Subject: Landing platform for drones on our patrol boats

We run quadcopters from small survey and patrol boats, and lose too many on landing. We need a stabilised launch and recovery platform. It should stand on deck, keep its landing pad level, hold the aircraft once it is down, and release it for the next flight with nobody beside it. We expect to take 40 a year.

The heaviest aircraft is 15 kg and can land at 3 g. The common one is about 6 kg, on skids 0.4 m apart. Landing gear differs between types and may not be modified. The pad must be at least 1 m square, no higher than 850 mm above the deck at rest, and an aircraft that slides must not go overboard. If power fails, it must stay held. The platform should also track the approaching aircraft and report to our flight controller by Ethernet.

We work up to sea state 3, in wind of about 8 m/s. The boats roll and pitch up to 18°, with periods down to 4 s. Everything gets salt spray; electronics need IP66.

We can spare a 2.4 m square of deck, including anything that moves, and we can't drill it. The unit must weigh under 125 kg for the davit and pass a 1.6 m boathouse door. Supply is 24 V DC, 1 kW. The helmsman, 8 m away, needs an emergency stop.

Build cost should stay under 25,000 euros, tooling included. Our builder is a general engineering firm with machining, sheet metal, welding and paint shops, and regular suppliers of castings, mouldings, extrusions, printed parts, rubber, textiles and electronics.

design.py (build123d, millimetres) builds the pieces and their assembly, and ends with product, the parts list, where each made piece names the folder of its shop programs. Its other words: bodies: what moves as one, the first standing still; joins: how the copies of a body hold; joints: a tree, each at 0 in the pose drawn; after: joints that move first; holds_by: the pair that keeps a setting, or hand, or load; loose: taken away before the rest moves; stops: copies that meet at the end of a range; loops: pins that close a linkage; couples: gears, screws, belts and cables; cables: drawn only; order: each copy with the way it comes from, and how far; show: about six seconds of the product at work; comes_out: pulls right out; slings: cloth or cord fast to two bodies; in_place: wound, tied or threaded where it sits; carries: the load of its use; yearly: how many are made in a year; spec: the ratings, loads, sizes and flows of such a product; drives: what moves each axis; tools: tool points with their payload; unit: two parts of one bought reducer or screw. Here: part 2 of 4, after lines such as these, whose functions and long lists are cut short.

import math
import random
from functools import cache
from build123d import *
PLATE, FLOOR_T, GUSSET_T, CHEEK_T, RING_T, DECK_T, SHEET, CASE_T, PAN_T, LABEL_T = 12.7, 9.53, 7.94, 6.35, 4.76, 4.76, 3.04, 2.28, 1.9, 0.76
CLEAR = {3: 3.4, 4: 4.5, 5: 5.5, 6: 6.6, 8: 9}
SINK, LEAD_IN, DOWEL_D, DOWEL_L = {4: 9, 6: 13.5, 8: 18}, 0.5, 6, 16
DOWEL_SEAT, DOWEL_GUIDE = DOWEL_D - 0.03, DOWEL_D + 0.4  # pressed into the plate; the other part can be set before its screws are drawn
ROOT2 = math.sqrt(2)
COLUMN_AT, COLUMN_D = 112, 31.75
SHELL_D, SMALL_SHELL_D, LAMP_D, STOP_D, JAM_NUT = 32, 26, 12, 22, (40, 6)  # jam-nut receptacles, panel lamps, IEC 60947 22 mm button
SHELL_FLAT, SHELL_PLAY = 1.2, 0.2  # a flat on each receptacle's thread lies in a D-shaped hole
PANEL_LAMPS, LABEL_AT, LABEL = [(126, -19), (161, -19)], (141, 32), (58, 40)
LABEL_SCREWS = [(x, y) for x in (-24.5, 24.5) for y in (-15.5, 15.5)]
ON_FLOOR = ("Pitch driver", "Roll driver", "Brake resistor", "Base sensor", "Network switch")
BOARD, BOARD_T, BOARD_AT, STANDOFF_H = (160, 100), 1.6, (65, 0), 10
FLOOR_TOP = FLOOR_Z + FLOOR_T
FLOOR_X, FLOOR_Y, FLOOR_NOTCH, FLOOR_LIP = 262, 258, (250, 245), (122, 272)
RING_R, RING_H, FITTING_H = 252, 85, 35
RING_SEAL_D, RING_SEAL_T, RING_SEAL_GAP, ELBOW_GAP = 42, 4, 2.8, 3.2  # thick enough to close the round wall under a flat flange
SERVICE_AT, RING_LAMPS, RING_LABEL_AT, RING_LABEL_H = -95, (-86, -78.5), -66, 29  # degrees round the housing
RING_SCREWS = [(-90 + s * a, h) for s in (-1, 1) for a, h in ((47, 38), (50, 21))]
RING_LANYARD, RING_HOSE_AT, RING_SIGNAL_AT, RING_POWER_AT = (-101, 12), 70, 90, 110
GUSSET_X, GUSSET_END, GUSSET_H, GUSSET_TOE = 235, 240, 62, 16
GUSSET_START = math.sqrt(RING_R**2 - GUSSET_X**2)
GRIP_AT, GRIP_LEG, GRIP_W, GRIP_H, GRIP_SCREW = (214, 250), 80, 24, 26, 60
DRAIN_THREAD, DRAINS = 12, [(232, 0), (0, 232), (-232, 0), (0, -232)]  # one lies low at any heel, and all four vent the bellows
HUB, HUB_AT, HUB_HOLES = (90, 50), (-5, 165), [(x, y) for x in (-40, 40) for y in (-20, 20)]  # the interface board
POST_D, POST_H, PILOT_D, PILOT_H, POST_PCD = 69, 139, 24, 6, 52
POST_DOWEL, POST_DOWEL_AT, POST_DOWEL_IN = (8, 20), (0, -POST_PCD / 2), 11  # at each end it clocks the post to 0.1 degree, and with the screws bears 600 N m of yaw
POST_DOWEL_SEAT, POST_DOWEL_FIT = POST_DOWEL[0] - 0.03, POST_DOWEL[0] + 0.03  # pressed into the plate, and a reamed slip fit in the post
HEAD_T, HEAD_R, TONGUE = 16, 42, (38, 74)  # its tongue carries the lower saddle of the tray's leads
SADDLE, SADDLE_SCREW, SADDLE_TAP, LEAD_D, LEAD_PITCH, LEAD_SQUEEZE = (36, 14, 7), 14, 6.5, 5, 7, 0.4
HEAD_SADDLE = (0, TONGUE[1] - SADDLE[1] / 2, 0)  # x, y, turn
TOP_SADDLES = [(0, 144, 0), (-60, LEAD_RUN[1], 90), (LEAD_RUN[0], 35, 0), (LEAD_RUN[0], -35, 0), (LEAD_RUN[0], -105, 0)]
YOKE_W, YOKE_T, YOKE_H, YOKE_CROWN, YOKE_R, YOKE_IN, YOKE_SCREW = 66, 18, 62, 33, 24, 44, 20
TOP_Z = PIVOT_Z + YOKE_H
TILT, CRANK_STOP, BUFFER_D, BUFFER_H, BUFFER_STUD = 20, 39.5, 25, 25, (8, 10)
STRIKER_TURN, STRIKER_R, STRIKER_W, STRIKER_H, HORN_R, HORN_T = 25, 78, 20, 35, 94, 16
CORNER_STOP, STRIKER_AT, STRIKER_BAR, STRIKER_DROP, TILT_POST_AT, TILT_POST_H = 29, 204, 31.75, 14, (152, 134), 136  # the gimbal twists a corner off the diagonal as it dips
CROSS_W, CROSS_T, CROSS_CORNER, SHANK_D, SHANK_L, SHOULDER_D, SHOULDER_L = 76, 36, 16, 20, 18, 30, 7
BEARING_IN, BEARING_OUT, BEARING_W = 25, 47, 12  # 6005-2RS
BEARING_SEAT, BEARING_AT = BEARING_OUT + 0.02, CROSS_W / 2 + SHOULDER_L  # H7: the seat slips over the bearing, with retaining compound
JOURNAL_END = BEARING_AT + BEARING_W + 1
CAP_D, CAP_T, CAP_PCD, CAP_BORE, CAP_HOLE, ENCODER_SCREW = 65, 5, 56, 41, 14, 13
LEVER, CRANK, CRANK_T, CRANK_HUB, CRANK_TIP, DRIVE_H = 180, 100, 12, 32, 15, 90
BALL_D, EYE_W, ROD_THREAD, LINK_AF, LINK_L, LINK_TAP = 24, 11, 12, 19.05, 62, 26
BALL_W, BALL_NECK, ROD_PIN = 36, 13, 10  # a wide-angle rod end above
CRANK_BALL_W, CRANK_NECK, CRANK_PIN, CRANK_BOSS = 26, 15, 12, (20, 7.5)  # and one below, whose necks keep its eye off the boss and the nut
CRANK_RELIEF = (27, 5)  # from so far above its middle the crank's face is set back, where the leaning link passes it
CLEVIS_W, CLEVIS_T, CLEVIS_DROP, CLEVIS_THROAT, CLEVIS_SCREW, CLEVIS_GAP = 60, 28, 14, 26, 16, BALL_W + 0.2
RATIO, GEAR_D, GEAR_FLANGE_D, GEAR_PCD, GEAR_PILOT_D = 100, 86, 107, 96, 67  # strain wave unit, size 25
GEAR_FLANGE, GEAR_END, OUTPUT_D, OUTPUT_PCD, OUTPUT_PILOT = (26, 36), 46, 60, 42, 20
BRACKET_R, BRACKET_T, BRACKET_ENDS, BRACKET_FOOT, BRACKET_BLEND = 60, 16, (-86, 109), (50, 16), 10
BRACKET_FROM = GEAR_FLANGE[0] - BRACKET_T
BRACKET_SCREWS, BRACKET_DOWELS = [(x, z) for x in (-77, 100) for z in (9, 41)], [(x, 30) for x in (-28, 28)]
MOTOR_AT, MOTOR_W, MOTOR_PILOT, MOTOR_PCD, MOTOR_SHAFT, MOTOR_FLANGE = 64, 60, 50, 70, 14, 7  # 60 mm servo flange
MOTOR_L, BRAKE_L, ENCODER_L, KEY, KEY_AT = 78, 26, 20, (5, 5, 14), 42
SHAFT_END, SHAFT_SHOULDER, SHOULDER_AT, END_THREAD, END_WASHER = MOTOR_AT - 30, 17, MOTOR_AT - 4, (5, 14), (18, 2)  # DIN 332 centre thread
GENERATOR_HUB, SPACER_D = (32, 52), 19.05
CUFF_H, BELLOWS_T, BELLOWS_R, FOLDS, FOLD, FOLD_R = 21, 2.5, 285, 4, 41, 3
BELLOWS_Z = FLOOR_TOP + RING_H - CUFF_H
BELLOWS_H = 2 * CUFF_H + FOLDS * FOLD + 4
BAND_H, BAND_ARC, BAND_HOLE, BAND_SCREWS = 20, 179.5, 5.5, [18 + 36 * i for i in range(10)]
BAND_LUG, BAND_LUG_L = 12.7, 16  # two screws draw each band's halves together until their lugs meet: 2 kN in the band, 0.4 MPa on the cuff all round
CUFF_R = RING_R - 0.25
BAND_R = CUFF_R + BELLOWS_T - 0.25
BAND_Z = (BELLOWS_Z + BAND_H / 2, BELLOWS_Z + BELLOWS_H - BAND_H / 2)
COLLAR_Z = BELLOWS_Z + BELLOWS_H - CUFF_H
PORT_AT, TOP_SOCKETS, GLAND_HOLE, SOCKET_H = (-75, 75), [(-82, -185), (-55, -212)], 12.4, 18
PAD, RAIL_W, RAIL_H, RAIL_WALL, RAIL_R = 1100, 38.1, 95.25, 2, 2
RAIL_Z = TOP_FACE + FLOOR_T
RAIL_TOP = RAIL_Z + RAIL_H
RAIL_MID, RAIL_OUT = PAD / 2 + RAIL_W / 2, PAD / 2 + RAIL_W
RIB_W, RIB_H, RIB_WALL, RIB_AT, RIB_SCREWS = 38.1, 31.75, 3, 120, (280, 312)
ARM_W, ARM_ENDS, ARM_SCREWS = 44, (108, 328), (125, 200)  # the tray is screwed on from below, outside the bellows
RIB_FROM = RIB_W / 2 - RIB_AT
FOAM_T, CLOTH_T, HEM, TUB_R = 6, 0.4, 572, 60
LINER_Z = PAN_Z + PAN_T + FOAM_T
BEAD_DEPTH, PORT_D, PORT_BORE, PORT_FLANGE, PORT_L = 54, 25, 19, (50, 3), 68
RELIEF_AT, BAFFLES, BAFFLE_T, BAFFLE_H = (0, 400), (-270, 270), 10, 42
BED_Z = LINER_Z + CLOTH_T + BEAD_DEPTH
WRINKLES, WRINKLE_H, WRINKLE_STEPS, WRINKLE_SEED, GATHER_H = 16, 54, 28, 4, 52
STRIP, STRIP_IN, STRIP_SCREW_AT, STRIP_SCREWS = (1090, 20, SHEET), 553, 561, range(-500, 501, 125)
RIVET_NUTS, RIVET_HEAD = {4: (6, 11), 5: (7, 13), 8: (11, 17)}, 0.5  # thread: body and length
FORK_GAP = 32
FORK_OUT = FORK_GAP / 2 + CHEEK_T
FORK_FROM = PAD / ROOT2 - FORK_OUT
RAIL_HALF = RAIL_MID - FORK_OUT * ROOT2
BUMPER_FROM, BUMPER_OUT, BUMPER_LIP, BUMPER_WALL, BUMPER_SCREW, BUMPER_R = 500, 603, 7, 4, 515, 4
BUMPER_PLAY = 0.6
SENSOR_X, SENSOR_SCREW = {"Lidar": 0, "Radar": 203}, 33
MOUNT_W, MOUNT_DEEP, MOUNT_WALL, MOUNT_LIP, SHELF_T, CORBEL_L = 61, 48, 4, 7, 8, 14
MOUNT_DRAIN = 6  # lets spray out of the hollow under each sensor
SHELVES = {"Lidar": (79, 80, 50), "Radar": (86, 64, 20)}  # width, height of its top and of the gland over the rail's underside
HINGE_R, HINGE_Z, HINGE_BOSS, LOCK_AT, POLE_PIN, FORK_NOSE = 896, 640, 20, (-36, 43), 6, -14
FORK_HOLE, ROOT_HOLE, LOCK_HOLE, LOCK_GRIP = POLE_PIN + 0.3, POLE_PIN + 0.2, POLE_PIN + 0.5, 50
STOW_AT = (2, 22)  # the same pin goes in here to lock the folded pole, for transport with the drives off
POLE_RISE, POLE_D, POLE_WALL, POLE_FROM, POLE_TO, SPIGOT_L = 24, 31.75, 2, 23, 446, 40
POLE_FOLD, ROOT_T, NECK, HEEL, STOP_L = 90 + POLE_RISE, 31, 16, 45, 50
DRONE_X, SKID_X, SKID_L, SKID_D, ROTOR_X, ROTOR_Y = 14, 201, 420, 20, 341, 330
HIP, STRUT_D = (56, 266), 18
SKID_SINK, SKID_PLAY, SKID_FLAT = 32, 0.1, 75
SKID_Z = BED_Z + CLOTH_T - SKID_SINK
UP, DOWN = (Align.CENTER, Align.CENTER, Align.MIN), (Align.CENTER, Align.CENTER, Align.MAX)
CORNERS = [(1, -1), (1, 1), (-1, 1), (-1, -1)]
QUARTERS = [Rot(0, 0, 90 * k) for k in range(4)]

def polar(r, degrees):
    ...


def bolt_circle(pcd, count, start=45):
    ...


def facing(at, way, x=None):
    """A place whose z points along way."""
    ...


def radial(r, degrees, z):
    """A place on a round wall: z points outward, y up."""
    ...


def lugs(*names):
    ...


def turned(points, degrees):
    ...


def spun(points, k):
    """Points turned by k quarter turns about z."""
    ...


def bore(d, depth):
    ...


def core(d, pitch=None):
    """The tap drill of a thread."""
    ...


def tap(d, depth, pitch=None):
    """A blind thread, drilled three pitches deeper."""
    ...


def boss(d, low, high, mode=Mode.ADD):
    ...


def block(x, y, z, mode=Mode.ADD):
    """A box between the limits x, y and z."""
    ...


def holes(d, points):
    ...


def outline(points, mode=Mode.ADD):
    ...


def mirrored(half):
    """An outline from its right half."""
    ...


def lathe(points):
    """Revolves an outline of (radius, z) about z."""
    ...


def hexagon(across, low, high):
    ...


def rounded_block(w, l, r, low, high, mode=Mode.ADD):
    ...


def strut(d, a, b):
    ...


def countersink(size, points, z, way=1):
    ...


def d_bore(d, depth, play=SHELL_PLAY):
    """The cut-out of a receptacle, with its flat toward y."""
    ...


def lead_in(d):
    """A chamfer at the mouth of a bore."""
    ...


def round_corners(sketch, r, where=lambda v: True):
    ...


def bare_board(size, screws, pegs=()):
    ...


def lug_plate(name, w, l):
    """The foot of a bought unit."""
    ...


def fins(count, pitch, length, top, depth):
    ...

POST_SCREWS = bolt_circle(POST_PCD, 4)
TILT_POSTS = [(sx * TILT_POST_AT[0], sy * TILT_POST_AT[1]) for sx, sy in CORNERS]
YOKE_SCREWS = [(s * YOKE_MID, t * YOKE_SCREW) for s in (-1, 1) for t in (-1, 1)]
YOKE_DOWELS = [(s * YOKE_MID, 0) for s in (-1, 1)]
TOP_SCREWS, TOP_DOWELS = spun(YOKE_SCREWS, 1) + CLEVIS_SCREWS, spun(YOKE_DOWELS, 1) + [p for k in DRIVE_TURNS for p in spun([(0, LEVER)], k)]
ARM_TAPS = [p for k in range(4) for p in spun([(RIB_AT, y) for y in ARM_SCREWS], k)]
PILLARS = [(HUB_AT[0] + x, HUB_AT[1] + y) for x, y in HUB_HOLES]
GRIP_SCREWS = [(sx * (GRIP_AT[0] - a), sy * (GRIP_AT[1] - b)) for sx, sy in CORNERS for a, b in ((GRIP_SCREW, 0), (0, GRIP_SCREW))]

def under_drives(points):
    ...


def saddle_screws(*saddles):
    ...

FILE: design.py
def make_floor_plate():
    lip, nose = FLOOR_LIP
    quarter = [(lip - 14, FLOOR_Y), (lip, nose), (FLOOR_NOTCH[0] - 14, nose - 6), FLOOR_NOTCH, (FLOOR_X, FLOOR_NOTCH[1])]
    with BuildPart() as part:
        with BuildSketch():
            outline(mirrored([(x, -y) for x, y in quarter] + quarter[::-1]))
            holes(PILOT_D, [(0, 0)])
            holes(POST_DOWEL_SEAT, [POST_DOWEL_AT])
            holes(CLEAR[8], POST_SCREWS + TILT_POSTS)
            holes(8, under_drives(BRACKET_SCREWS))
            holes(DOWEL_SEAT, under_drives(BRACKET_DOWELS))
            holes(5, GRIP_SCREWS)
            holes(4, lugs(*ON_FLOOR))
            holes(3, PILLARS)
            holes(DRAIN_THREAD, DRAINS)
        extrude(amount=FLOOR_T)
    return part.part


def rolled_wall(inner, thickness, height, arc=360, middle=0):
    with BuildSketch(Plane.XZ.rotated((0, 0, middle - arc / 2))) as section:
        with Locations((inner, 0)):
            Rectangle(thickness, height, align=Align.MIN)
    revolve(section.sketch, Axis.Z, arc)


def pierce(d, places):
    with Locations(*[radial(BELLOWS_R, a, z) for a, z in places]):
        bore(d, BELLOWS_R - RING_R + 12)


RING_SHELLS, RING_PLAY = (SERVICE_AT, RING_SIGNAL_AT, RING_POWER_AT), 0.3
BENT_LABEL = [(math.degrees(x / RING_R), y) for x, y in LABEL_SCREWS]
RING_LABEL_TAPS = [(RING_LABEL_AT + a, RING_LABEL_H + y) for a, y in BENT_LABEL]
RING_HOLES = {  # diameter: angle and height
    SHELL_D + 2 * RING_PLAY: [(RING_HOSE_AT, FITTING_H)],
    LAMP_D: [(a, FITTING_H) for a in RING_LAMPS],
    4: [(a, BAND_Z[0] - FLOOR_TOP) for a in BAND_SCREWS],
    CLEAR[4]: RING_SCREWS,
    3: [RING_LANYARD, *RING_LABEL_TAPS],
}


def make_housing():
    with BuildPart() as part:
        rolled_wall(RING_R - RING_T, RING_T, RING_H)
        for d, places in RING_HOLES.items():
            pierce(d, places)
        with Locations(*[radial(RING_R, a, FITTING_H) for a in RING_SHELLS]):
            d_bore(SHELL_D, 2 * RING_T, RING_PLAY)
    return part.part


def make_housing_plate():
    """The data plate of the levelling unit, rolled to the housing."""
    with BuildPart() as part:
        rolled_wall(RING_R, LABEL_T, LABEL[1], math.degrees(LABEL[0] / RING_R))
        pierce(CLEAR[3], [(a, LABEL[1] / 2 + y) for a, y in BENT_LABEL])
    return part.part


def make_ring_seal():
    return sleeve(SHELL_D + 0.2, RING_SEAL_D, RING_SEAL_T)


def make_gusset():
    length = GUSSET_END - GUSSET_START
    with BuildPart() as part:
        with BuildSketch() as plan:
            outline([(0, 0), (length, 0), (length, GUSSET_TOE), (16, GUSSET_H), (0, GUSSET_H)])
            round_corners(plan, 6, lambda v: v.X > 1 and v.Y > 1)
            holes(10, [(length / 2, 20)])
        extrude(amount=GUSSET_T)
    return part.part


def make_grip():
    """An angled hand grip on each corner of the floor; its legs point along -x and -y."""
    with BuildPart() as part:
        with BuildSketch():
            for turn in (0, 90):
                with Locations(polar(-GRIP_LEG / 2, turn)):
                    SlotCenterToCenter(GRIP_LEG, GRIP_W, rotation=turn)
        extrude(amount=GRIP_H)
        fillet(part.faces().sort_by(Axis.Z)[-1].edges(), 7)
        with Locations((-GRIP_SCREW, 0, GRIP_H), (0, -GRIP_SCREW, GRIP_H)):
            bore(CLEAR[5], GRIP_H)
            bore(9.5, GRIP_H - 16)
    return part.part


POST_PROFILE = [(0, -PILOT_H), (PILOT_D / 2 - 0.02 - LEAD_IN, -PILOT_H), (PILOT_D / 2 - 0.02, LEAD_IN - PILOT_H), (PILOT_D / 2 - 0.02, 0),
                (POST_D / 2 - LEAD_IN, 0), (POST_D / 2, LEAD_IN)]


def make_post():
    with BuildPart() as part:
        lathe(POST_PROFILE + [(r, POST_H - z) for r, z in POST_PROFILE[::-1]])
        with Locations(*[facing((x, y, z), (0, 0, way)) for x, y in POST_SCREWS for z, way in ((0, -1), (POST_H, 1))]):
            tap(8, 21)
        with Locations(facing((*POST_DOWEL_AT, 0), (0, 0, -1)), Pos(*POST_DOWEL_AT, POST_H)):
            bore(POST_DOWEL_FIT, POST_DOWEL_IN + 2)
    return part.part


HEAD_CBORE = (14, 8.5)


def make_post_head():
    with BuildPart() as part:
        with BuildSketch() as plan:
            RectangleRounded(2 * (YOKE_IN + YOKE_T + 2), YOKE_W, 4)
            Circle(HEAD_R)
            RectangleRounded(*TONGUE, 4, align=(Align.CENTER, Align.MIN))
            round_corners(plan, 10, lambda v: abs(math.hypot(v.X, v.Y) - HEAD_R) < 0.1)
            holes(PILOT_D, [(0, 0)])
            holes(CLEAR[8], POST_SCREWS + YOKE_SCREWS)
            holes(DOWEL_SEAT, YOKE_DOWELS)
            holes(POST_DOWEL_SEAT, [POST_DOWEL_AT])
            holes(3, saddle_screws(HEAD_SADDLE))
        extrude(amount=HEAD_T)
        with Locations(*[(x, y, HEAD_T) for x, y in POST_SCREWS]):
            bore(*HEAD_CBORE)
    return part.part


CAP_SCREWS = bolt_circle(CAP_PCD, 4)


def make_yoke_cheek():
    """One of the four bearing housings of the universal joint; z = 0 is the face toward the cross. It slips over its bearing until the spigot of its cap meets the outer ring."""
    with BuildPart() as part:
        with BuildSketch() as plan:
            outline(mirrored([(YOKE_W / 2, -YOKE_H), (YOKE_W / 2, YOKE_CROWN)]))
            round_corners(plan, YOKE_R, lambda v: v.Y > 0)
            holes(BEARING_SEAT, [(0, 0)])
            holes(4, CAP_SCREWS)
        extrude(amount=YOKE_T)
        with Locations(facing((0, 0, 0), (0, 0, -1)), Pos(0, 0, YOKE_T)):
            lead_in(BEARING_SEAT)
        with Locations(*[facing((s * YOKE_SCREW, -YOKE_H, YOKE_T / 2), (0, -1, 0)) for s in (-1, 1)]):
            tap(8, 18)
        with Locations(facing((0, -YOKE_H, YOKE_T / 2), (0, -1, 0))):
            bore(DOWEL_GUIDE, 10)
    return part.part


def make_cross():
    with BuildPart() as part:
        with BuildSketch() as plan:
            Rectangle(CROSS_W, CROSS_W)
            chamfer(plan.vertices(), CROSS_CORNER)
        extrude(amount=CROSS_T / 2, both=True)
        with Locations(*[radial(CROSS_W / 2, 90 * k, 0) for k in range(4)]):
            bore(SHANK_D, CROSS_W / 2)
            lead_in(SHANK_D)
    return part.part


SHANK_R, SEAT_R, SEAT_END = SHANK_D / 2 + 0.025, BEARING_IN / 2 + 0.005, JOURNAL_END - CROSS_W / 2
JOURNAL_PROFILE = [(SHANK_R - LEAD_IN, -SHANK_L), (SHANK_R, 1.5 - SHANK_L), (SHANK_R, 0), (SHOULDER_D / 2, 0), (SHOULDER_D / 2, SHOULDER_L),
                   (SEAT_R, SHOULDER_L), (SEAT_R, SEAT_END - 1), (SEAT_R - LEAD_IN, SEAT_END)]
MAGNET_SEAT = (6.1, 3)


def make_journal():
    """Pressed into the cross; its end takes the encoder's magnet."""
    with BuildPart() as part:
        lathe([(0, -SHANK_L), *JOURNAL_PROFILE, (0, SEAT_END)])
        with Locations((0, 0, SEAT_END)):
            bore(*MAGNET_SEAT)
    return part.part


CAP_SPIGOT, CAP_SPIGOT_R = YOKE_IN + YOKE_T - BEARING_AT - BEARING_W, BEARING_OUT / 2 - 0.03
CAP_OUTSIDE = [(CAP_SPIGOT_R - LEAD_IN, -CAP_SPIGOT), (CAP_SPIGOT_R, LEAD_IN - CAP_SPIGOT), (CAP_SPIGOT_R, 0), (CAP_D / 2, 0), (CAP_D / 2, CAP_T - LEAD_IN), (CAP_D / 2 - LEAD_IN, CAP_T)]
CAP_INSIDE = [(CAP_BORE / 2, -CAP_SPIGOT), (CAP_BORE / 2, -1), (CAP_HOLE / 2, -1), (CAP_HOLE / 2, CAP_T)]
ENCODER_SCREWS = bolt_circle(2 * ENCODER_SCREW, 2, 0)


def make_bearing_cap():
    with BuildPart() as part:
        lathe(CAP_OUTSIDE + CAP_INSIDE[::-1])
        for points, d in ((CAP_SCREWS, CLEAR[4]), (ENCODER_SCREWS, 3)):
            with Locations(*[(x, y, CAP_T) for x, y in points]):
                bore(d, CAP_T + 1)
    return part.part


def sleeve(inner, outer, length):
    with BuildPart() as part:
        boss(outer, 0, length)
        boss(inner, 0, length, Mode.SUBTRACT)
    return part.part


def make_pivot_encoder():
    with BuildPart() as part:
        boss(CAP_HOLE - 0.1, -7.5, 0)
        boss(38, 0, 11)
        with Locations(*[(x, y, 11) for x, y in ENCODER_SCREWS]):
            bore(CLEAR[3], 11)
    return part.part


def make_buffer():
    with BuildPart() as part:
        boss(BUFFER_D, 0, BUFFER_H)
        boss(BUFFER_STUD[0], -BUFFER_STUD[1], 0)
    return part.part


# A drive's pieces share one frame: z along its axis from the output face to the motor, x along the crank, y up.
GEAR_SCREWS, OUTPUT_SCREWS, MOTOR_SCREWS = bolt_circle(GEAR_PCD, 8, 22.5), bolt_circle(OUTPUT_PCD, 8, 22.5), bolt_circle(MOTOR_PCD, 4)
BRAKE_AT = MOTOR_AT + MOTOR_L
ENCODER_AT = BRAKE_AT + BRAKE_L
FLANGE_T, FLANGE_RECESS = STRIKER_H - BRACKET_FROM, GEAR_FLANGE_D + 2
SEAT_OFF = STRIKER_W / 2 + BUFFER_H
# Where the upper and the lower buffer stand on the bracket
SEATS = [Rot(0, 0, STRIKER_TURN + s * CRANK_STOP) * facing((STRIKER_R, s * SEAT_OFF, FLANGE_T / 2), (0, -s, 0)) for s in (1, -1)]


def make_drive_bracket():
    """Screwed down from above; two horns carry the crank's buffers. The origin lies on the drive's axis, in the face toward the crank."""
    ledge, (back, front), root = BRACKET_FOOT[1] - DRIVE_H, BRACKET_ENDS, math.sqrt(BRACKET_R**2 - SEAT_OFF**2)
    lower = turned([(HORN_R, -SEAT_OFF), (root, -SEAT_OFF)], STRIKER_TURN - CRANK_STOP)
    upper = turned([(root, SEAT_OFF), (HORN_R, SEAT_OFF), (HORN_R, SEAT_OFF + HORN_T)], STRIKER_TURN + CRANK_STOP)
    hollows = [(-BRACKET_R, ledge), (lower[0][0], ledge), lower[1], upper[0]]
    with BuildPart() as part:
        with BuildSketch() as plan:
            Circle(BRACKET_R)
            outline([(back, -DRIVE_H), (front, -DRIVE_H), (front, ledge), hollows[1], *lower, *upper, polar(BRACKET_R, 150), (-BRACKET_R, 0), hollows[0], (back, ledge)])
            round_corners(plan, BRACKET_BLEND, lambda v: any(math.dist(p, (v.X, v.Y)) < 0.1 for p in hollows))
            holes(GEAR_D, [(0, 0)])
            holes(5, GEAR_SCREWS)
        extrude(amount=FLANGE_T)
        block(BRACKET_ENDS, (-DRIVE_H, ledge), (0, BRACKET_FOOT[0]))
        boss(FLANGE_RECESS, BRACKET_T, FLANGE_T, Mode.SUBTRACT)
        with Locations((0, 0, BRACKET_T)):
            lead_in(GEAR_D)
        with Locations(SEATS[0]):
            bore(BUFFER_STUD[0], HORN_T + 4)
        with Locations(SEATS[1]):
            tap(BUFFER_STUD[0], BUFFER_STUD[1] + 2)
        for points, d in ((BRACKET_SCREWS, CLEAR[8]), (BRACKET_DOWELS, DOWEL_GUIDE)):
            with Locations(*[facing((x, -DRIVE_H, z), (0, -1, 0)) for x, z in points]):
                bore(d, BRACKET_FOOT[1])
    return part.part


ADAPTER_L, SEAL_SEAT = MOTOR_AT - GEAR_FLANGE[1], (71, 1.15)
ADAPTER_INSIDE = [(SEAL_SEAT[0] / 2, 0), (SEAL_SEAT[0] / 2, SEAL_SEAT[1]), (GEAR_PILOT_D / 2 + 0.3, SEAL_SEAT[1]), (GEAR_PILOT_D / 2, SEAL_SEAT[1] + 0.3), (GEAR_PILOT_D / 2, 11),
                  (MOTOR_PILOT / 2, 11), (MOTOR_PILOT / 2, ADAPTER_L - LEAD_IN), (MOTOR_PILOT / 2 + LEAD_IN, ADAPTER_L)]
ADAPTER_OUTSIDE = [(GEAR_FLANGE_D / 2 - LEAD_IN, 0), (GEAR_FLANGE_D / 2, LEAD_IN), (GEAR_FLANGE_D / 2, ADAPTER_L - LEAD_IN), (GEAR_FLANGE_D / 2 - LEAD_IN, ADAPTER_L)]


def make_motor_adapter():
    with BuildPart() as part:
        lathe(ADAPTER_OUTSIDE + ADAPTER_INSIDE[::-1])
        with Locations(*[(x, y, ADAPTER_L) for x, y in GEAR_SCREWS]):
            bore(CLEAR[5], ADAPTER_L)
        with Locations(*[(x, y, ADAPTER_L) for x, y in MOTOR_SCREWS]):
            tap(5, 11)
    return part.part


def make_crank():
    """The rod's boss stands out on one side, and on the other the striker that runs between the buffers."""
    inner, outer = STRIKER_R - 12, STRIKER_R + 12
    striker = turned([(inner, -STRIKER_W / 2), (outer, -STRIKER_W / 2), (outer, STRIKER_W / 2), (inner, STRIKER_W / 2)], STRIKER_TURN)
    tangent = lambda p, r, centre, s: tuple(Vector(centre) + Vector(polar(r, math.degrees(math.atan2(p[1] - centre[1], p[0] - centre[0]) + s * math.acos(r / math.dist(p, centre))))))[:2]
    lean = math.degrees(math.acos((CRANK_HUB - CRANK_TIP) / CRANK))
    hub, tip = polar(CRANK_HUB, -lean), polar(CRANK_TIP, -lean)
    with BuildPart() as part:
        with BuildSketch():
            Circle(CRANK_HUB)
            with Locations((CRANK, 0)):
                Circle(CRANK_TIP)
            outline([hub, (CRANK + tip[0], tip[1]), tangent(striker[2], CRANK_TIP, (CRANK, 0), -1), striker[2], tangent(striker[2], CRANK_HUB, (0, 0), 1)])
            holes(OUTPUT_PILOT, [(0, 0)])
            holes(CLEAR[8], OUTPUT_SCREWS)
        extrude(amount=CRANK_T)
        with BuildSketch(Plane.XY.offset(CRANK_T)):
            outline(striker)
        extrude(amount=STRIKER_H)
        block((-CRANK, CRANK), (CRANK_RELIEF[0], CRANK), (0, CRANK_RELIEF[1]), Mode.SUBTRACT)
        with Locations((CRANK, 0)):
            boss(CRANK_BOSS[0], -CRANK_BOSS[1], 0)
            boss(CRANK_PIN, -CRANK_BOSS[1], CRANK_T, Mode.SUBTRACT)
        with Locations((0, 0, CRANK_T)):
            lead_in(OUTPUT_PILOT)
    return part.part


def shoulder_screw(d, length, thread, head):
    """ISO 7379, with its shoulder ground to f9; z = 0 is the face under its head."""
    with BuildPart() as part:
        r, end = d / 2 - 0.015, -length - thread[1]
        lathe([(0, end), (thread[0] / 2 - 0.5, end), (thread[0] / 2, end + 0.5), (thread[0] / 2, -length), (r - 0.3, -length), (r, 0.3 - length), (r, 0), (head[0] / 2, 0), (head[0] / 2, head[1]), (0, head[1])])
        with BuildSketch(Plane.XY.offset(head[1])):
            RegularPolygon(d / 4, 6, major_radius=False)
        extrude(amount=-head[1] / 2, mode=Mode.SUBTRACT)
    return part.part


def make_link():
    with BuildPart() as part:
        hexagon(LINK_AF, 0, LINK_L)
        with Locations(facing((0, 0, 0), (0, 0, -1)), Pos(0, 0, LINK_L)):
            tap(ROD_THREAD, LINK_TAP)
        boss(core(ROD_THREAD), 0, LINK_L, Mode.SUBTRACT)
    return part.part


def make_clevis():
    """Hangs under the top plate, on a dowel; the rod's pin lies along x through the origin, reamed in line through both cheeks. y is up."""
    gap, w = CLEVIS_GAP / 2, CLEVIS_W / 2
    with BuildPart() as part:
        with BuildSketch() as plan:
            outline(mirrored([(gap, CLEVIS_THROAT), (gap, 3 - CLEVIS_DROP), (gap + 1, -CLEVIS_DROP), (w, -CLEVIS_DROP), (w, YOKE_H)]))
            round_corners(plan, 7, lambda v: abs(v.Y - CLEVIS_THROAT) < 1)
        extrude(amount=CLEVIS_T / 2, both=True)
        with Locations(facing((w, 0, 0), (1, 0, 0))):
            bore(ROD_PIN, CLEVIS_W)
        with Locations(*[facing((s * CLEVIS_SCREW, YOKE_H, 0), (0, 1, 0)) for s in (-1, 1)]):
            tap(8, 18)
        with Locations(facing((0, YOKE_H, 0), (0, 1, 0))):
            bore(DOWEL_GUIDE, 10)
    return part.part


def rod_end():
    """The eye lies about x, the shank points along z."""
    with BuildPart() as part:
        strut(32, (-EYE_W / 2, 0, 0), (EYE_W / 2, 0, 0))
        boss(ROD_THREAD, 17, 54)
        boss(10, 10, 17)
        Sphere(BALL_D / 2 + 0.05, rotation=(0, 90, 0), mode=Mode.SUBTRACT)
    return part.part


def wide_ball(width, neck, collar, pin_d):
    """The ball with its two wide-angle spacers, about z."""
    with BuildPart() as part:
        Sphere(BALL_D / 2)
        boss(neck, -width / 2, width / 2)
        for end in (-width / 2, width / 2 - collar):
            boss(18, end, end + collar)
        boss(pin_d, -width / 2, width / 2, Mode.SUBTRACT)
    return part.part


def make_crank_ball():
    return wide_ball(CRANK_BALL_W, CRANK_NECK, 2, CRANK_PIN)


def make_rod_ball():
    return wide_ball(BALL_W, BALL_NECK, 4, ROD_PIN)


def make_circular_spline():
    """The reducer's case, with the outer race of its cross roller bearing."""
    inner = OUTPUT_D / 2 + 0.1
    with BuildPart() as part:
        lathe([(inner, 1), (GEAR_D / 2 - 1, 1), (GEAR_D / 2 - 0.01, 2), (GEAR_D / 2 - 0.01, GEAR_FLANGE[0]), (GEAR_FLANGE_D / 2, GEAR_FLANGE[0]), (GEAR_FLANGE_D / 2, GEAR_FLANGE[1]),
               (GEAR_PILOT_D / 2 - 0.01, GEAR_FLANGE[1]), (GEAR_PILOT_D / 2 - 0.01, GEAR_END), (inner, GEAR_END), (inner, 16), (inner + 5, 11), (inner, 6)])
        with Locations(*[(x, y, GEAR_FLANGE[1]) for x, y in GEAR_SCREWS]):
            bore(CLEAR[5], GEAR_FLANGE[1] - GEAR_FLANGE[0])
    return part.part


def make_flexspline():
    """The reducer's output flange, its rollers and its thin cup."""
    r, pilot = OUTPUT_D / 2, OUTPUT_PILOT / 2 - 0.01
    with BuildPart() as part:
        lathe([(0, -4), (pilot - LEAD_IN, -4), (pilot, LEAD_IN - 4), (pilot, 0), (r, 0), (r, 6.05), (r + 4.95, 11), (r, 15.95), (r, GEAR_END - 1), (r - 0.8, GEAR_END - 1), (r - 0.8, 20), (0, 20)])
        with Locations(*[facing((x, y, 0), (0, 0, -1)) for x, y in OUTPUT_SCREWS]):
            bore(8, 14)
    return part.part


def keyway(low, high):
    block((MOTOR_SHAFT / 2 - 3, MOTOR_SHAFT / 2 + 2.3), (-KEY[1] / 2, KEY[1] / 2), (low, high), Mode.SUBTRACT)


def make_wave_generator():
    """Clamped between the spacer and the end washer, against the 200 N with which the gear pushes it along the shaft."""
    low, high = GENERATOR_HUB
    with BuildPart() as part:
        lathe([(MOTOR_SHAFT / 2, low), (13, low), (13, 35), (OUTPUT_D / 2 - 0.9, 35), (OUTPUT_D / 2 - 0.9, 44), (13, 44), (13, high), (MOTOR_SHAFT / 2, high)])
        keyway(low, high)
    return part.part


SPACER_L, SPACER_BORE = SHOULDER_AT - GENERATOR_HUB[1], MOTOR_SHAFT + 0.5


def make_spacer():
    return sleeve(SPACER_BORE, SPACER_D, SPACER_L)


def motor_section(low, high):
    with BuildSketch(Plane.XY.offset(low)) as section:
        Rectangle(MOTOR_W, MOTOR_W)
        Rectangle(MOTOR_W - 1, MOTOR_W - 1, rotation=45, mode=Mode.INTERSECT)
    extrude(section.sketch, high - low)


MOTOR_LEAD, ENCODER_LEAD = 125, 174


def make_motor_case():
    with BuildPart() as part:
        boss(MOTOR_PILOT - 0.02, MOTOR_AT - 3, MOTOR_AT)
        rounded_block(MOTOR_W, MOTOR_W, 5, MOTOR_AT, MOTOR_AT + MOTOR_FLANGE)
        motor_section(MOTOR_AT + MOTOR_FLANGE, BRAKE_AT)
        block((-10, 10), (-MOTOR_W / 2 - 10, -MOTOR_W / 2), (MOTOR_LEAD - 12, MOTOR_LEAD + 12))
        boss(54, MOTOR_AT + 12, BRAKE_AT - 8, Mode.SUBTRACT)
        boss(SHAFT_SHOULDER + 0.1, MOTOR_AT - 3, BRAKE_AT, Mode.SUBTRACT)
        with Locations(*[(x, y, MOTOR_AT + MOTOR_FLANGE) for x, y in MOTOR_SCREWS]):
            bore(CLEAR[5], MOTOR_FLANGE)
    return part.part


def make_motor_stator():
    low, high = MOTOR_AT + 14, BRAKE_AT - 10
    with BuildPart() as part:
        lathe([(17, low), (25, low), (25, low + 6), (27, low + 6), (27, high - 6), (25, high - 6), (25, high), (17, high), (17, high - 6), (15.5, high - 6), (15.5, low + 6), (17, low + 6)])
    return part.part


def make_motor_rotor():
    """Shaft, magnets, brake disc and code wheel."""
    with BuildPart() as part:
        boss(MOTOR_SHAFT - 0.02, SHAFT_END, SHOULDER_AT)
        boss(SHAFT_SHOULDER, SHOULDER_AT, ENCODER_AT + 8)
        boss(30, MOTOR_AT + 20, BRAKE_AT - 16)
        boss(44, BRAKE_AT + 17, BRAKE_AT + 21)
        boss(34, ENCODER_AT + 6, ENCODER_AT + 8)
        keyway(KEY_AT - KEY[2] / 2, KEY_AT + KEY[2] / 2)
        with Locations(facing((0, 0, SHAFT_END), (0, 0, -1))):
            tap(*END_THREAD)
    return part.part


def make_motor_brake():
    with BuildPart() as part:
        motor_section(BRAKE_AT, ENCODER_AT)
        boss(SHAFT_SHOULDER + 2, BRAKE_AT, ENCODER_AT, Mode.SUBTRACT)
        boss(46, BRAKE_AT + 16.8, BRAKE_AT + 21.2, Mode.SUBTRACT)
    return part.part


def make_motor_encoder():
    end = ENCODER_AT + ENCODER_L
    with BuildPart() as part:
        lathe([(22, ENCODER_AT), (28, ENCODER_AT), (28, end - 5), (24, end), (0, end), (0, ENCODER_AT + 9), (22, ENCODER_AT + 9)])
        strut(10, (0, -26, ENCODER_LEAD), (0, -MOTOR_W / 2 - 10, ENCODER_LEAD))
    return part.part


def make_key():
    with BuildPart() as part:
        Box(*KEY)
    return part.part


def make_seal():
    with BuildPart() as part:
        Torus(GEAR_PILOT_D / 2 + 0.75, 0.75)
    return part.part


def make_servo_driver():
    with BuildPart() as part:
        lug_plate("Pitch driver", 124, 30)
        rounded_block(100, 64, 3, 0, 30)
        fins(11, 8, 64, 30, 5)
    return part.part


def make_brake_resistor():
    with BuildPart() as part:
        lug_plate("Brake resistor", 84, 20)
        Box(60, 28, 20, align=UP)
        fins(7, 8, 28, 20, 3)
    return part.part


def make_base_sensor():
    with BuildPart() as part:
        lug_plate("Base sensor", 72, 30)
        rounded_block(50, 40, 4, 0, 26)
    return part.part


def make_network_switch():
    with BuildPart() as part:
        lug_plate("Network switch", 116, 24)
        rounded_block(92, 34, 3, 0, 20)
    return part.part


def make_interface_board():
    return bare_board(HUB, HUB_HOLES)


def make_pillar():
    with BuildPart() as part:
        hexagon(5.5, 0, STANDOFF_H)
        boss(3, -6, 0)
        boss(3, STANDOFF_H - 7, STANDOFF_H, Mode.SUBTRACT)
    return part.part


def make_drain():
    """Screws into the floor from below; water leaves, and air passes, by a cross hole behind a sintered plug."""
    with BuildPart() as part:
        boss(DRAIN_THREAD, -9, 0)
        hexagon(17, 0, 11)
        boss(7, -9, 8, Mode.SUBTRACT)
        with Locations(facing((0, 9, 6), (0, 1, 0))):
            bore(4, 18)
    return part.part


def make_tray_sensor():
    with BuildPart() as part:
        lug_plate("Tray sensor", 30, 72)
        rounded_block(60, 50, 4, 0, 26)
    return part.part


@cache
def bellows_section():
    root, crest = CUFF_R + BELLOWS_T / 2, BELLOWS_R + FOLD_R
    first = (BELLOWS_H - FOLDS * FOLD) / 2
    folds = [(crest if k % 2 else root - FOLD_R * (0 < k < 2 * FOLDS), first + k * FOLD / 2) for k in range(2 * FOLDS + 1)]
    with BuildLine() as middle:
        FilletPolyline((root, 0), *folds, (root, BELLOWS_H), radius=FOLD_R)
    sides = [middle.wire().offset_2d(BELLOWS_T / 2, side=side, closed=False) for side in (Side.LEFT, Side.RIGHT)]
    ends = [Edge.make_line((CUFF_R, z), (CUFF_R + BELLOWS_T, z)) for z in (0, BELLOWS_H)]
    return Plane.XZ * Face(Wire([*sides[0].edges(), *sides[1].edges(), *ends]))


def make_bellows():
    with BuildPart() as part:
        revolve(bellows_section(), Axis.Z)
        pierce(CLEAR[4], [(a, z - BELLOWS_Z) for a in BAND_SCREWS for z in BAND_Z])
    return part.part

def make_band():
    """Half of a clamp band."""
    with BuildPart() as part:
        rolled_wall(BAND_R, SHEET, BAND_H, BAND_ARC, 90)
        pierce(BAND_HOLE, [(a, BAND_H / 2) for a in BAND_SCREWS[:5]])
    return part.part


def make_band_lug():
    """Its screw runs along z."""
    with BuildPart() as part:
        Box(BAND_LUG, BAND_LUG, BAND_LUG_L, align=UP)
        boss(CLEAR[5], 0, BAND_LUG_L, Mode.SUBTRACT)
    return part.part


def make_top_collar():
    with BuildPart() as part:
        rolled_wall(RING_R - RING_T, RING_T, TOP_Z - COLLAR_Z)
        pierce(4, [(a, BAND_Z[1] - COLLAR_Z) for a in BAND_SCREWS])
    return part.part


def make_top_plate():
    """The bellows slides down over it once the mechanism under it is joined and wired."""
    with BuildPart() as part:
        with BuildSketch():
            Circle(RING_R - 2)
            holes(CLEAR[8], TOP_SCREWS)
            holes(8, ARM_TAPS)
            holes(DOWEL_SEAT, TOP_DOWELS)
            holes(4, lugs("Tray sensor"))
            holes(SHELL_D + 2 * SHELL_PLAY, [PORT_AT])
            holes(GLAND_HOLE, TOP_SOCKETS)
        extrude(amount=FLOOR_T)
        with Locations(*[facing((x, y, 0), (0, 0, -1)) for x, y in saddle_screws(*TOP_SADDLES)]):
            tap(3, SADDLE_TAP)
    return part.part


def make_tilt_striker():
    """Hangs under the top plate, with x outward; its face lies level when it meets its buffer, so that neither post is pushed sideways."""
    half = STRIKER_BAR / 2
    rise = half * math.tan(math.radians(CORNER_STOP))
    with BuildPart() as part:
        with BuildSketch(Plane.XZ):
            outline([(-half, 0), (half, 0), (half, rise - STRIKER_DROP), (-half, -rise - STRIKER_DROP)])
        extrude(amount=half, both=True)
    return part.part


def make_tilt_post():
    with BuildPart() as part:
        boss(COLUMN_D, 0, TILT_POST_H)
        with Locations(facing((0, 0, 0), (0, 0, -1)), Pos(0, 0, TILT_POST_H)):
            tap(8, 19)
    return part.part


def make_cable_saddle():
    """Clamps up to three leads, which run along y, against the face at z = 0."""
    w, l, h = SADDLE
    with BuildPart() as part:
        rounded_block(w, l, 3, 0, h)
        with BuildSketch(Plane.XZ):
            with Locations(*[(k * LEAD_PITCH, 0) for k in (-1, 0, 1)]):
                SlotOverall(2 * (LEAD_D - LEAD_SQUEEZE), LEAD_D, rotation=90)
        extrude(amount=l / 2, both=True, mode=Mode.SUBTRACT)
        with Locations(*[(x, y, h) for x, y in saddle_screws((0, 0, 0))]):
            bore(CLEAR[3], h)
    return part.part


def make_tray_arm():
    """Lies on the top plate, under a rib of the tray."""
    with BuildPart() as part:
        with BuildSketch():
            with Locations((0, sum(ARM_ENDS) / 2)):
                RectangleRounded(ARM_W, ARM_ENDS[1] - ARM_ENDS[0], 10)
            holes(CLEAR[8], [(0, y) for y in (*ARM_SCREWS, *RIB_SCREWS)])
        extrude(amount=FLOOR_T)
        countersink(8, [(0, y) for y in ARM_SCREWS], FLOOR_T)
    return part.part


def make_sensor_socket():
    """IEC 61076-2-109 M12, X-coded, with an O-ring under its flange; z = 0 is the face of the top plate."""
    with BuildPart() as part:
        boss(12, -FLOOR_T - 6, SOCKET_H - 4)
        hexagon(18, 0, 4)
    return part.part


def make_sensor_plug():
    """Angled: its lead leaves along -y."""
    with BuildPart() as part:
        boss(15, 5, SOCKET_H + 10)
        strut(11, (0, 0, SOCKET_H + 4), (0, -30, SOCKET_H + 4))
        boss(12, 5, SOCKET_H - 4, Mode.SUBTRACT)
    return part.part


ELBOW_DROP, ELBOW_NECK = 22, ELBOW_GAP + FLOOR_T + 8


def make_hose_elbow():
    """An O-ring socket above, a hose tail toward -x below; z = 0 is the face of its flange."""
    with BuildPart() as part:
        boss(SHELL_D, 0, ELBOW_NECK)
        boss(42, -5, 0)
        boss(30, -ELBOW_DROP - 13, 0)
        strut(20, (0, 0, -ELBOW_DROP), (-36, 0, -ELBOW_DROP))
        boss(PORT_D, -12, ELBOW_NECK, Mode.SUBTRACT)
        boss(PORT_BORE, -ELBOW_DROP - 9, 0, Mode.SUBTRACT)
        with Locations(facing((-36, 0, -ELBOW_DROP), (-1, 0, 0))):
            bore(16, 36)
    return part.part


# ---------------------------------------------------------------- landing tray

SENSOR_TAPS = [x + s * SENSOR_SCREW for x in SENSOR_X.values() for s in (-1, 1)]


def box_tube(plane, w, h, wall, length):
    with BuildSketch(plane) as section:
        RectangleRounded(w, h, RAIL_R)
        Rectangle(w - 2 * wall, h - 2 * wall, mode=Mode.SUBTRACT)
    extrude(section.sketch, length)


def rivet_hole(thread, wall):
    """Countersunk for the head of a rivet nut."""
    d = RIVET_NUTS[thread][0]
    bore(d, 2 * wall)
    Cone(d / 2 - RIVET_HEAD, d / 2 + RIVET_HEAD, 2 * RIVET_HEAD, align=DOWN, mode=Mode.SUBTRACT)


def make_rail():
    """Mitred at both ends; -y is outward. All four are drilled for the sensors."""
    with BuildPart() as part:
        box_tube(Plane.YZ.offset(-RAIL_OUT), RAIL_W, RAIL_H, RAIL_WALL, 2 * RAIL_OUT)
        for s in (-1, 1):
            split(bisect_by=Plane((s * RAIL_HALF, 0, 0), z_dir=(-s, -1, 0)))
        with Locations(*[(x, RAIL_MID - STRIP_SCREW_AT, RAIL_H / 2) for x in STRIP_SCREWS]):
            rivet_hole(4, RAIL_WALL)
        with Locations(*[facing((x, 0, -RAIL_H / 2), (0, 0, -1)) for x in (-BUMPER_SCREW, BUMPER_SCREW, *SENSOR_TAPS)]):
            rivet_hole(5, RAIL_WALL)
    return part.part


def make_rib():
    """Four of them lie like the sails of a windmill; the lower wall takes two rivet nuts."""
    with BuildPart() as part:
        box_tube(Plane.XZ.offset(-PAD / 2), RIB_W, RIB_H, RIB_WALL, PAD / 2 - RIB_FROM)
        with Locations(*[facing((0, y, -RIB_H / 2), (0, 0, -1)) for y in RIB_SCREWS]):
            rivet_hole(8, RIB_WALL)
    return part.part


def make_tray_floor():
    with BuildPart() as part:
        with BuildSketch() as plan:
            Rectangle(PAD, PAD)
            chamfer(plan.vertices(), FORK_OUT * ROOT2)
            holes(PORT_D + 2, [PORT_AT, RELIEF_AT])
            holes(8, [(sx * (PAD / 2 - 60), sy * (PAD / 2 - 60)) for sx, sy in CORNERS])
        extrude(amount=PAN_T)
    return part.part


def make_foam():
    with BuildPart() as part:
        with BuildSketch():
            RectangleRounded(PAD - 2, PAD - 2, TUB_R)
            holes(PORT_D + 2, [PORT_AT, RELIEF_AT])
        extrude(amount=FOAM_T)
    return part.part


LINER_H = RAIL_TOP + CLOTH_T - LINER_Z
HEM_HOLES = [p for k in range(4) for p in spun([(x, STRIP_SCREW_AT) for x in STRIP_SCREWS], k)]


def make_pillow_liner():
    """The lower half of the airtight pillow: a tub with a hem that lies on the rails."""
    with BuildPart() as part:
        rounded_block(PAD - 1, PAD - 1, TUB_R, 0, LINER_H)
        block((-HEM, HEM), (-HEM, HEM), (LINER_H - CLOTH_T, LINER_H))
        rounded_block(PAD - 1 - 2 * CLOTH_T, PAD - 1 - 2 * CLOTH_T, TUB_R - CLOTH_T, CLOTH_T, LINER_H, Mode.SUBTRACT)
        with Locations((*PORT_AT, CLOTH_T), (*RELIEF_AT, CLOTH_T)):
            bore(PORT_D, CLOTH_T)
        with Locations(*[(*at, LINER_H) for at in HEM_HOLES]):
            bore(CLEAR[4], CLOTH_T)
    return part.part


SKIN_Z = RAIL_TOP + CLOTH_T


@cache
def wrinkle_grid():
    """The underside of the slack skin: rows of ridges that swirl, gather at the hem and lie flat on the beads under the skids."""
    dice, half, rows = random.Random(WRINKLE_SEED), PAD / 2, 3 * WRINKLES
    ease = lambda t: min(max(t, 0), 1)
    swirls = [(x + dice.uniform(-50, 50), y + dice.uniform(-50, 50), dice.choice((-1, 1)) * dice.uniform(0.6, 1)) for x in (-320, 0, 320) for y in (-320, 0, 320)]
    waves = [(dice.uniform(0, 6.3), dice.uniform(0.6, 1.3)) for _ in range(WRINKLES + 1)]

    def point(i, j):
        if not (0 < i < WRINKLE_STEPS and 0 < j < rows):
            rim = lambda k, last: -HEM if k < 0 else HEM if k > last else half * (2 * k / last - 1)
            return Vector(rim(i, WRINKLE_STEPS), rim(j, rows), 0)
        x, y = half * (2 * (i + dice.uniform(-0.15, 0.15)) / WRINKLE_STEPS - 1), half * (2 * (j + dice.uniform(-0.15, 0.15)) / rows - 1)
        edge = half - max(abs(x), abs(y))
        for cx, cy, turn in swirls:
            turn *= math.exp(-((x - cx) ** 2 + (y - cy) ** 2) / 170**2) * ease((edge - 25) / 200)
            x, y = cx + (x - cx) * math.cos(turn) - (y - cy) * math.sin(turn), cy + (x - cx) * math.sin(turn) + (y - cy) * math.cos(turn)
        phase, rate = waves[j // 3]
        crest = WRINKLE_H * (0.62 + 0.38 * math.sin(phase + rate * i)) * dice.uniform(0.8, 1)
        if edge < 60:
            crest = GATHER_H * dice.uniform(0.65, 1) * (0.3, 1)[(i if half - abs(y) < 60 else j // 2) % 2 == (dice.random() < 0.8)]
        else:
            crest *= (0.15, 0.75, 1)[j % 3]
        free = ease((math.hypot(abs(x - DRONE_X) - SKID_X, max(abs(y) - SKID_L / 2, 0)) - SKID_FLAT) / 20)
        return Vector(x, y, crest * free + (BED_Z - SKIN_Z) * ease((edge - 45) / 40))

    return [[point(i, j) for j in range(-1, rows + 2)] for i in range(-1, WRINKLE_STEPS + 2)]


def draped(lower):
    """The solid between the wrinkled sheet and a copy of it; lower gives each point of the second face."""
    grid, faces = wrinkle_grid(), []
    facet = lambda *points: Face(Wire.make_polygon(points))
    for left, right in zip(grid, grid[1:]):
        for a, b, c, d in zip(left, right, right[1:], left[1:]):
            for corners in ((a, b, c), (a, c, d)) if (a - c).length < (b - d).length else ((a, b, d), (b, c, d)):
                faces += [facet(*corners), facet(*map(lower, corners))]
    for rim in (grid[0], grid[-1], [row[0] for row in grid], [row[-1] for row in grid]):
        faces.append(facet(*rim, *map(lower, rim[::-1])))
    return Solid(Shell(faces))


def drone_leg(side):
    """Hip and toe, over the underside of the skids."""
    return Vector(side * HIP[0], 0, HIP[1]), Vector(side * SKID_X, 0, SKID_D / 2)


def skid_beds(grow, top, origin):
    """The hollows that skids and legs press into the bed, larger by grow, up to the height top; z is counted from the height origin."""
    r, rise, leg = SKID_D / 2 + SKID_PLAY + grow, top - SKID_Z - SKID_D / 2 - SKID_PLAY, STRUT_D / 2 + SKID_PLAY + grow
    with BuildPart() as part:
        for s in (-1, 1):
            hip, toe = drone_leg(s)
            lean = (hip.X - toe.X) / (hip.Z - toe.Z)
            flank = lambda z: (z * lean - s * leg * math.hypot(1, lean), z)
            with BuildSketch(Plane.XZ.shift_origin(toe)):
                Circle(r)
                Rectangle(2 * r, rise, align=(Align.CENTER, Align.MIN))
            extrude(amount=SKID_L / 2 + 1 + grow, both=True)
            with BuildSketch(Plane.XZ.shift_origin(toe)):
                outline([(0, -r / 2), flank(-r / 2), flank(rise), (0, rise)])
            extrude(amount=leg, both=True)
    return Pos(DRONE_X, 0, SKID_Z + SKID_PLAY - origin) * part.part


def make_pillow_skin():
    with BuildPart() as part:
        add(draped(lambda p: p + Vector(0, 0, CLOTH_T)), clean=False)
        add(skid_beds(CLOTH_T, BED_Z + CLOTH_T / 2, SKIN_Z), clean=False)
        holes_in_hem = [Pos(*at) * Solid.make_cylinder(CLEAR[4] / 2, 3, Plane.XY.offset(-1)) for at in HEM_HOLES]
        add([*skid_beds(0, BED_Z + 2 * CLOTH_T, SKIN_Z).solids(), *holes_in_hem], clean=False, mode=Mode.SUBTRACT)
    return part.part


BAFFLE_L = PAD - 2.2


def make_baffle():
    """Open-cell foam. Four, halved into each other, leave the middle of the bed free for the skids, and fold under one that lands wide. A slump of 5 degrees leaves 30 mm of beads and moves their weight by 25 mm."""
    with BuildPart() as part:
        with BuildSketch():
            Rectangle(BAFFLE_L, BAFFLE_H)
            with Locations(*[(x, 0) for x in BAFFLES]):
                Rectangle(BAFFLE_T, BAFFLE_H, align=(Align.CENTER, Align.MIN), mode=Mode.SUBTRACT)
        extrude(amount=BAFFLE_T)
    return part.part


def make_beads():
    with BuildPart() as part:
        rounded_block(BAFFLE_L, BAFFLE_L, TUB_R, 0, BEAD_DEPTH)
        with Locations(PORT_AT, RELIEF_AT):
            boss(PORT_FLANGE[0] + 0.2, 0, PORT_FLANGE[1] + 1.1, Mode.SUBTRACT)
        with Locations(*[q * Pos(x, 0) for q in QUARTERS[:2] for x in BAFFLES]):
            Box(BAFFLE_T + 0.2, PAD, BAFFLE_H + 0.1, align=UP, mode=Mode.SUBTRACT)
        add(skid_beds(CLOTH_T, BED_Z + CLOTH_T, BED_Z - BEAD_DEPTH), mode=Mode.SUBTRACT)
    return part.part


def make_relief_valve():
    """Its flange, with a mesh against the beads, is bonded into the liner; it blows off under the tray."""
    with BuildPart() as part:
        boss(PORT_FLANGE[0], 0, PORT_FLANGE[1])
        boss(PORT_D - 0.1, -24, 0)
        boss(PORT_BORE, -24, -6, Mode.SUBTRACT)
    return part.part


PORT_PROFILE = [(PORT_D / 2 - 1, -PORT_L), (PORT_D / 2 - 0.05, 2 - PORT_L), (PORT_D / 2 - 0.05, 0), (PORT_FLANGE[0] / 2, 0), (PORT_FLANGE[0] / 2, PORT_FLANGE[1])]


def make_pillow_port():
    with BuildPart() as part:
        lathe([(PORT_BORE / 2, -PORT_L), *PORT_PROFILE, (PORT_BORE / 2, PORT_FLANGE[1])])
    return part.part


def make_port_filter():
    with BuildPart() as part:
        boss(PORT_FLANGE[0] - 4, 0, 1)
    return part.part


def make_edge_strip():
    """Lies on the two layers of the pillow's hem; y runs outward from its inner edge."""
    length, w, t = STRIP
    with BuildPart() as part:
        with BuildSketch():
            RectangleRounded(length, w, 3, align=(Align.CENTER, Align.MIN))
            holes(CLEAR[4], [(x, STRIP_SCREW_AT - STRIP_IN) for x in STRIP_SCREWS])
        extrude(amount=t)
    return part.part


def make_fork_cheek():
    """Caps a rail's mitre and carries the pole; the origin is the pole's hinge, x points outward."""
    inner, low, top = FORK_FROM - HINGE_R, RAIL_Z - HINGE_Z, RAIL_TOP - HINGE_Z
    step = RAIL_OUT * ROOT2 - FORK_OUT + 4 - HINGE_R
    slope = math.degrees(math.atan2(top, FORK_NOSE) - math.acos(HINGE_BOSS / math.hypot(top, FORK_NOSE)))
    with BuildPart() as part:
        with BuildSketch():
            outline([(inner, low), (step, low), (step + 8, -HINGE_BOSS), (0, -HINGE_BOSS), polar(HINGE_BOSS, slope), (FORK_NOSE, top), (inner, top)])
            Circle(HINGE_BOSS)
            holes(FORK_HOLE, [(0, 0), LOCK_AT, STOW_AT])
        extrude(amount=CHEEK_T)
    return part.part


def make_fork_web():
    with BuildPart() as part:
        Box(FORK_GAP, RAIL_H, CHEEK_T, align=UP)
    return part.part


def make_pole_stop():
    with BuildPart() as part:
        Box(STOP_L, FORK_GAP, CHEEK_T, align=UP)
    return part.part


def make_bumper():
    """Wraps the corner at +x, +y; z = 0 is the underside of the rails."""
    inner, out, rail, slot = BUMPER_FROM, BUMPER_OUT, RAIL_OUT + BUMPER_PLAY, FORK_OUT + BUMPER_PLAY
    with BuildPart() as part:
        for reach, low, high in ((0, -BUMPER_LIP, RAIL_H + BUMPER_LIP), (4, -BUMPER_LIP, 1)):
            with BuildSketch(Plane.XY.offset(low)) as plan:
                outline([(inner - reach, PAD / 2), (PAD / 2 - 22, PAD / 2), (PAD / 2, PAD / 2 - 22), (PAD / 2, inner - reach), (out + reach, inner - reach), (out + reach, out + reach), (inner - reach, out + reach)])
                round_corners(plan, 14, lambda v: min(v.X, v.Y) > rail)
                round_corners(plan, 5, lambda v: max(v.X, v.Y) > rail and min(v.X, v.Y) < inner + 1)
            extrude(amount=high - low)
        for end in (0, -1):
            fillet([e for e in part.edges().group_by(Axis.Z)[end] if max(e.center().X, e.center().Y) > PAD / 2 + 1], BUMPER_R)
        block((0, rail), (0, rail), (0, RAIL_H + BUMPER_PLAY), Mode.SUBTRACT)
        block((0, HEM + 2), (0, HEM + 2), (0, 2 * RAIL_H), Mode.SUBTRACT)
        pocket = (inner + BUMPER_WALL, PAD / 2), (rail, out - BUMPER_WALL), (BUMPER_WALL, RAIL_H - BUMPER_WALL)
        block(*pocket, Mode.SUBTRACT)
        block(pocket[1], pocket[0], pocket[2], Mode.SUBTRACT)
        with Locations(Rot(0, 0, 45)):
            block((0, HINGE_R), (-slot, slot), (HINGE_Z - HINGE_BOSS - 1 - RAIL_Z, RAIL_H + BUMPER_PLAY), Mode.SUBTRACT)
            block((0, RAIL_OUT * ROOT2 - 6), (-slot, slot), (0, RAIL_H), Mode.SUBTRACT)
        with Locations((BUMPER_SCREW, RAIL_MID), (RAIL_MID, BUMPER_SCREW)):
            bore(CLEAR[6], BUMPER_LIP)
    return part.part


def sensor_screws(kind):
    return [(s * (SHELVES[kind][0] / 2 - 4.5), -MOUNT_DEEP / 2 - 2) for s in (-1, 1)]


def sensor_mount(kind):
    """A hollow bracket that hooks under the rail; the origin is the rail's outer lower edge."""
    width, top, gland = SHELVES[kind]
    w = MOUNT_W / 2
    with BuildPart() as part:
        block((-w, w), (-MOUNT_DEEP, 0), (-MOUNT_LIP, top))
        fillet(part.edges().filter_by(Axis.Z).group_by(Axis.Y)[0], 4)
        block((-SENSOR_SCREW - MOUNT_LIP, SENSOR_SCREW + MOUNT_LIP), (0, RAIL_W - 8), (-MOUNT_LIP, 0))
        block((-width / 2, width / 2), (-MOUNT_DEEP - 4, 0), (top - SHELF_T, top))
        block((MOUNT_WALL - w, w - MOUNT_WALL), (2 * MOUNT_WALL - MOUNT_DEEP, -MOUNT_WALL), (0, top), Mode.SUBTRACT)
        with Locations((0, -MOUNT_DEEP / 2)):
            bore(MOUNT_DRAIN, MOUNT_LIP)
        with Locations(facing((0, -MOUNT_DEEP, gland), (0, -1, 0))):
            bore(GLAND_HOLE, 2 * MOUNT_WALL)
        with Locations(*[(s * SENSOR_SCREW, RAIL_W / 2) for s in (-1, 1)]):
            bore(CLEAR[5], MOUNT_LIP)
        with Locations(*[(x, y, top) for x, y in sensor_screws(kind)]):
            bore(CLEAR[3], SHELF_T)
    return part.part


def make_lidar_mount():
    """Two corbels blend its shelf into its sides, ahead of the sensor's screws."""
    width, top, _ = SHELVES["Lidar"]
    w, under, drop = MOUNT_W / 2, top - SHELF_T, (width - MOUNT_W) / 2
    with BuildPart() as part:
        add(sensor_mount("Lidar"))
        with BuildSketch(Plane.XZ.offset(MOUNT_DEEP)):
            for s in (-1, 1):
                outline([(s * (w - MOUNT_WALL), under), (s * width / 2, under), (s * w, under - drop), (s * (w - MOUNT_WALL), under - drop)])
        extrude(amount=-CORBEL_L)
    return part.part


def make_radar_mount():
    return sensor_mount("Radar")


def make_lidar():
    with BuildPart() as part:
        with Locations((0, -MOUNT_DEEP / 2 - 2.5)):
            Box(SHELVES["Lidar"][0], MOUNT_DEEP + 3, 30, align=UP)
        chamfer(part.edges().group_by(Axis.Z)[-1], 6)
        with Locations(*[(10 * k, -MOUNT_DEEP - 4, 16) for k in range(-3, 4)]):
            Box(6, 6, 12, mode=Mode.SUBTRACT)
        with Locations(*[facing((x, y, 0), (0, 0, -1)) for x, y in sensor_screws("Lidar")]):
            bore(3, 7)
    return part.part


def make_radar():
    with BuildPart() as part:
        block((-55, 55), (-MOUNT_DEEP - 8, -1), (8, 32))
        block((-SHELVES["Radar"][0] / 2, SHELVES["Radar"][0] / 2), (-MOUNT_DEEP - 4, -1), (0, 8))
        with Locations(*[(12 * k - 6, -MOUNT_DEEP, 0) for k in range(-3, 5)]):
            Box(5, 24, 13, align=UP, mode=Mode.SUBTRACT)
        with Locations(facing((-8, -MOUNT_DEEP - 8, 21), (0, -1, 0))):
            bore(6, 2)
        with Locations(*[facing((x, y, 0), (0, 0, -1)) for x, y in sensor_screws("Radar")]):
            bore(3, 7)
    return part.part


def make_gland():
    with BuildPart() as part:
        hexagon(15, 0, 3.5)
        lathe([(2, -14), (6, -14), (6, 5.5), (8.3, 5.5), (8.3, 16), (6, 21), (2, 21)])
        boss(4, -14, 21, Mode.SUBTRACT)
    return part.part


# ---------------------------------------------------------------- barrier

SPIGOT_D = POLE_D - 2 * POLE_WALL - 0.35  # room for the epoxy, and for the scatter of the tube's bore


def make_pole_root():
    """Turns about z at the origin, the pole along x. The lock pin in its tail carries it; it meets the stop plate where the pin's holes line up, set out and folded."""
    level = lambda x, y: polar(math.hypot(x, y), math.degrees(math.atan2(y, x)) - POLE_RISE)
    heel, tail = CHEEK_T - HINGE_BOSS, LOCK_AT[1] + 9
    with BuildPart() as part:
        with BuildSketch() as plan:
            outline([(POLE_FROM, -NECK), (POLE_FROM, NECK), (4, NECK + 5), level(LOCK_AT[0] + 7, tail), level(-HEEL, tail), level(-HEEL, heel), level(-NECK / 2, heel), (0, -NECK)])
            round_corners(plan, 7, lambda v: v.X < 10 and v.Y > 0)
            holes(ROOT_HOLE, [(0, 0)])
            holes(LOCK_HOLE, [level(*LOCK_AT), level(*turned([STOW_AT], POLE_FOLD)[0])])
        extrude(amount=ROOT_T / 2, both=True)
        strut(SPIGOT_D, (POLE_FROM, 0, 0), (POLE_FROM + SPIGOT_L, 0, 0))
    return part.part


def make_pole():
    return sleeve(POLE_D - 2 * POLE_WALL, POLE_D, POLE_TO - POLE_FROM)
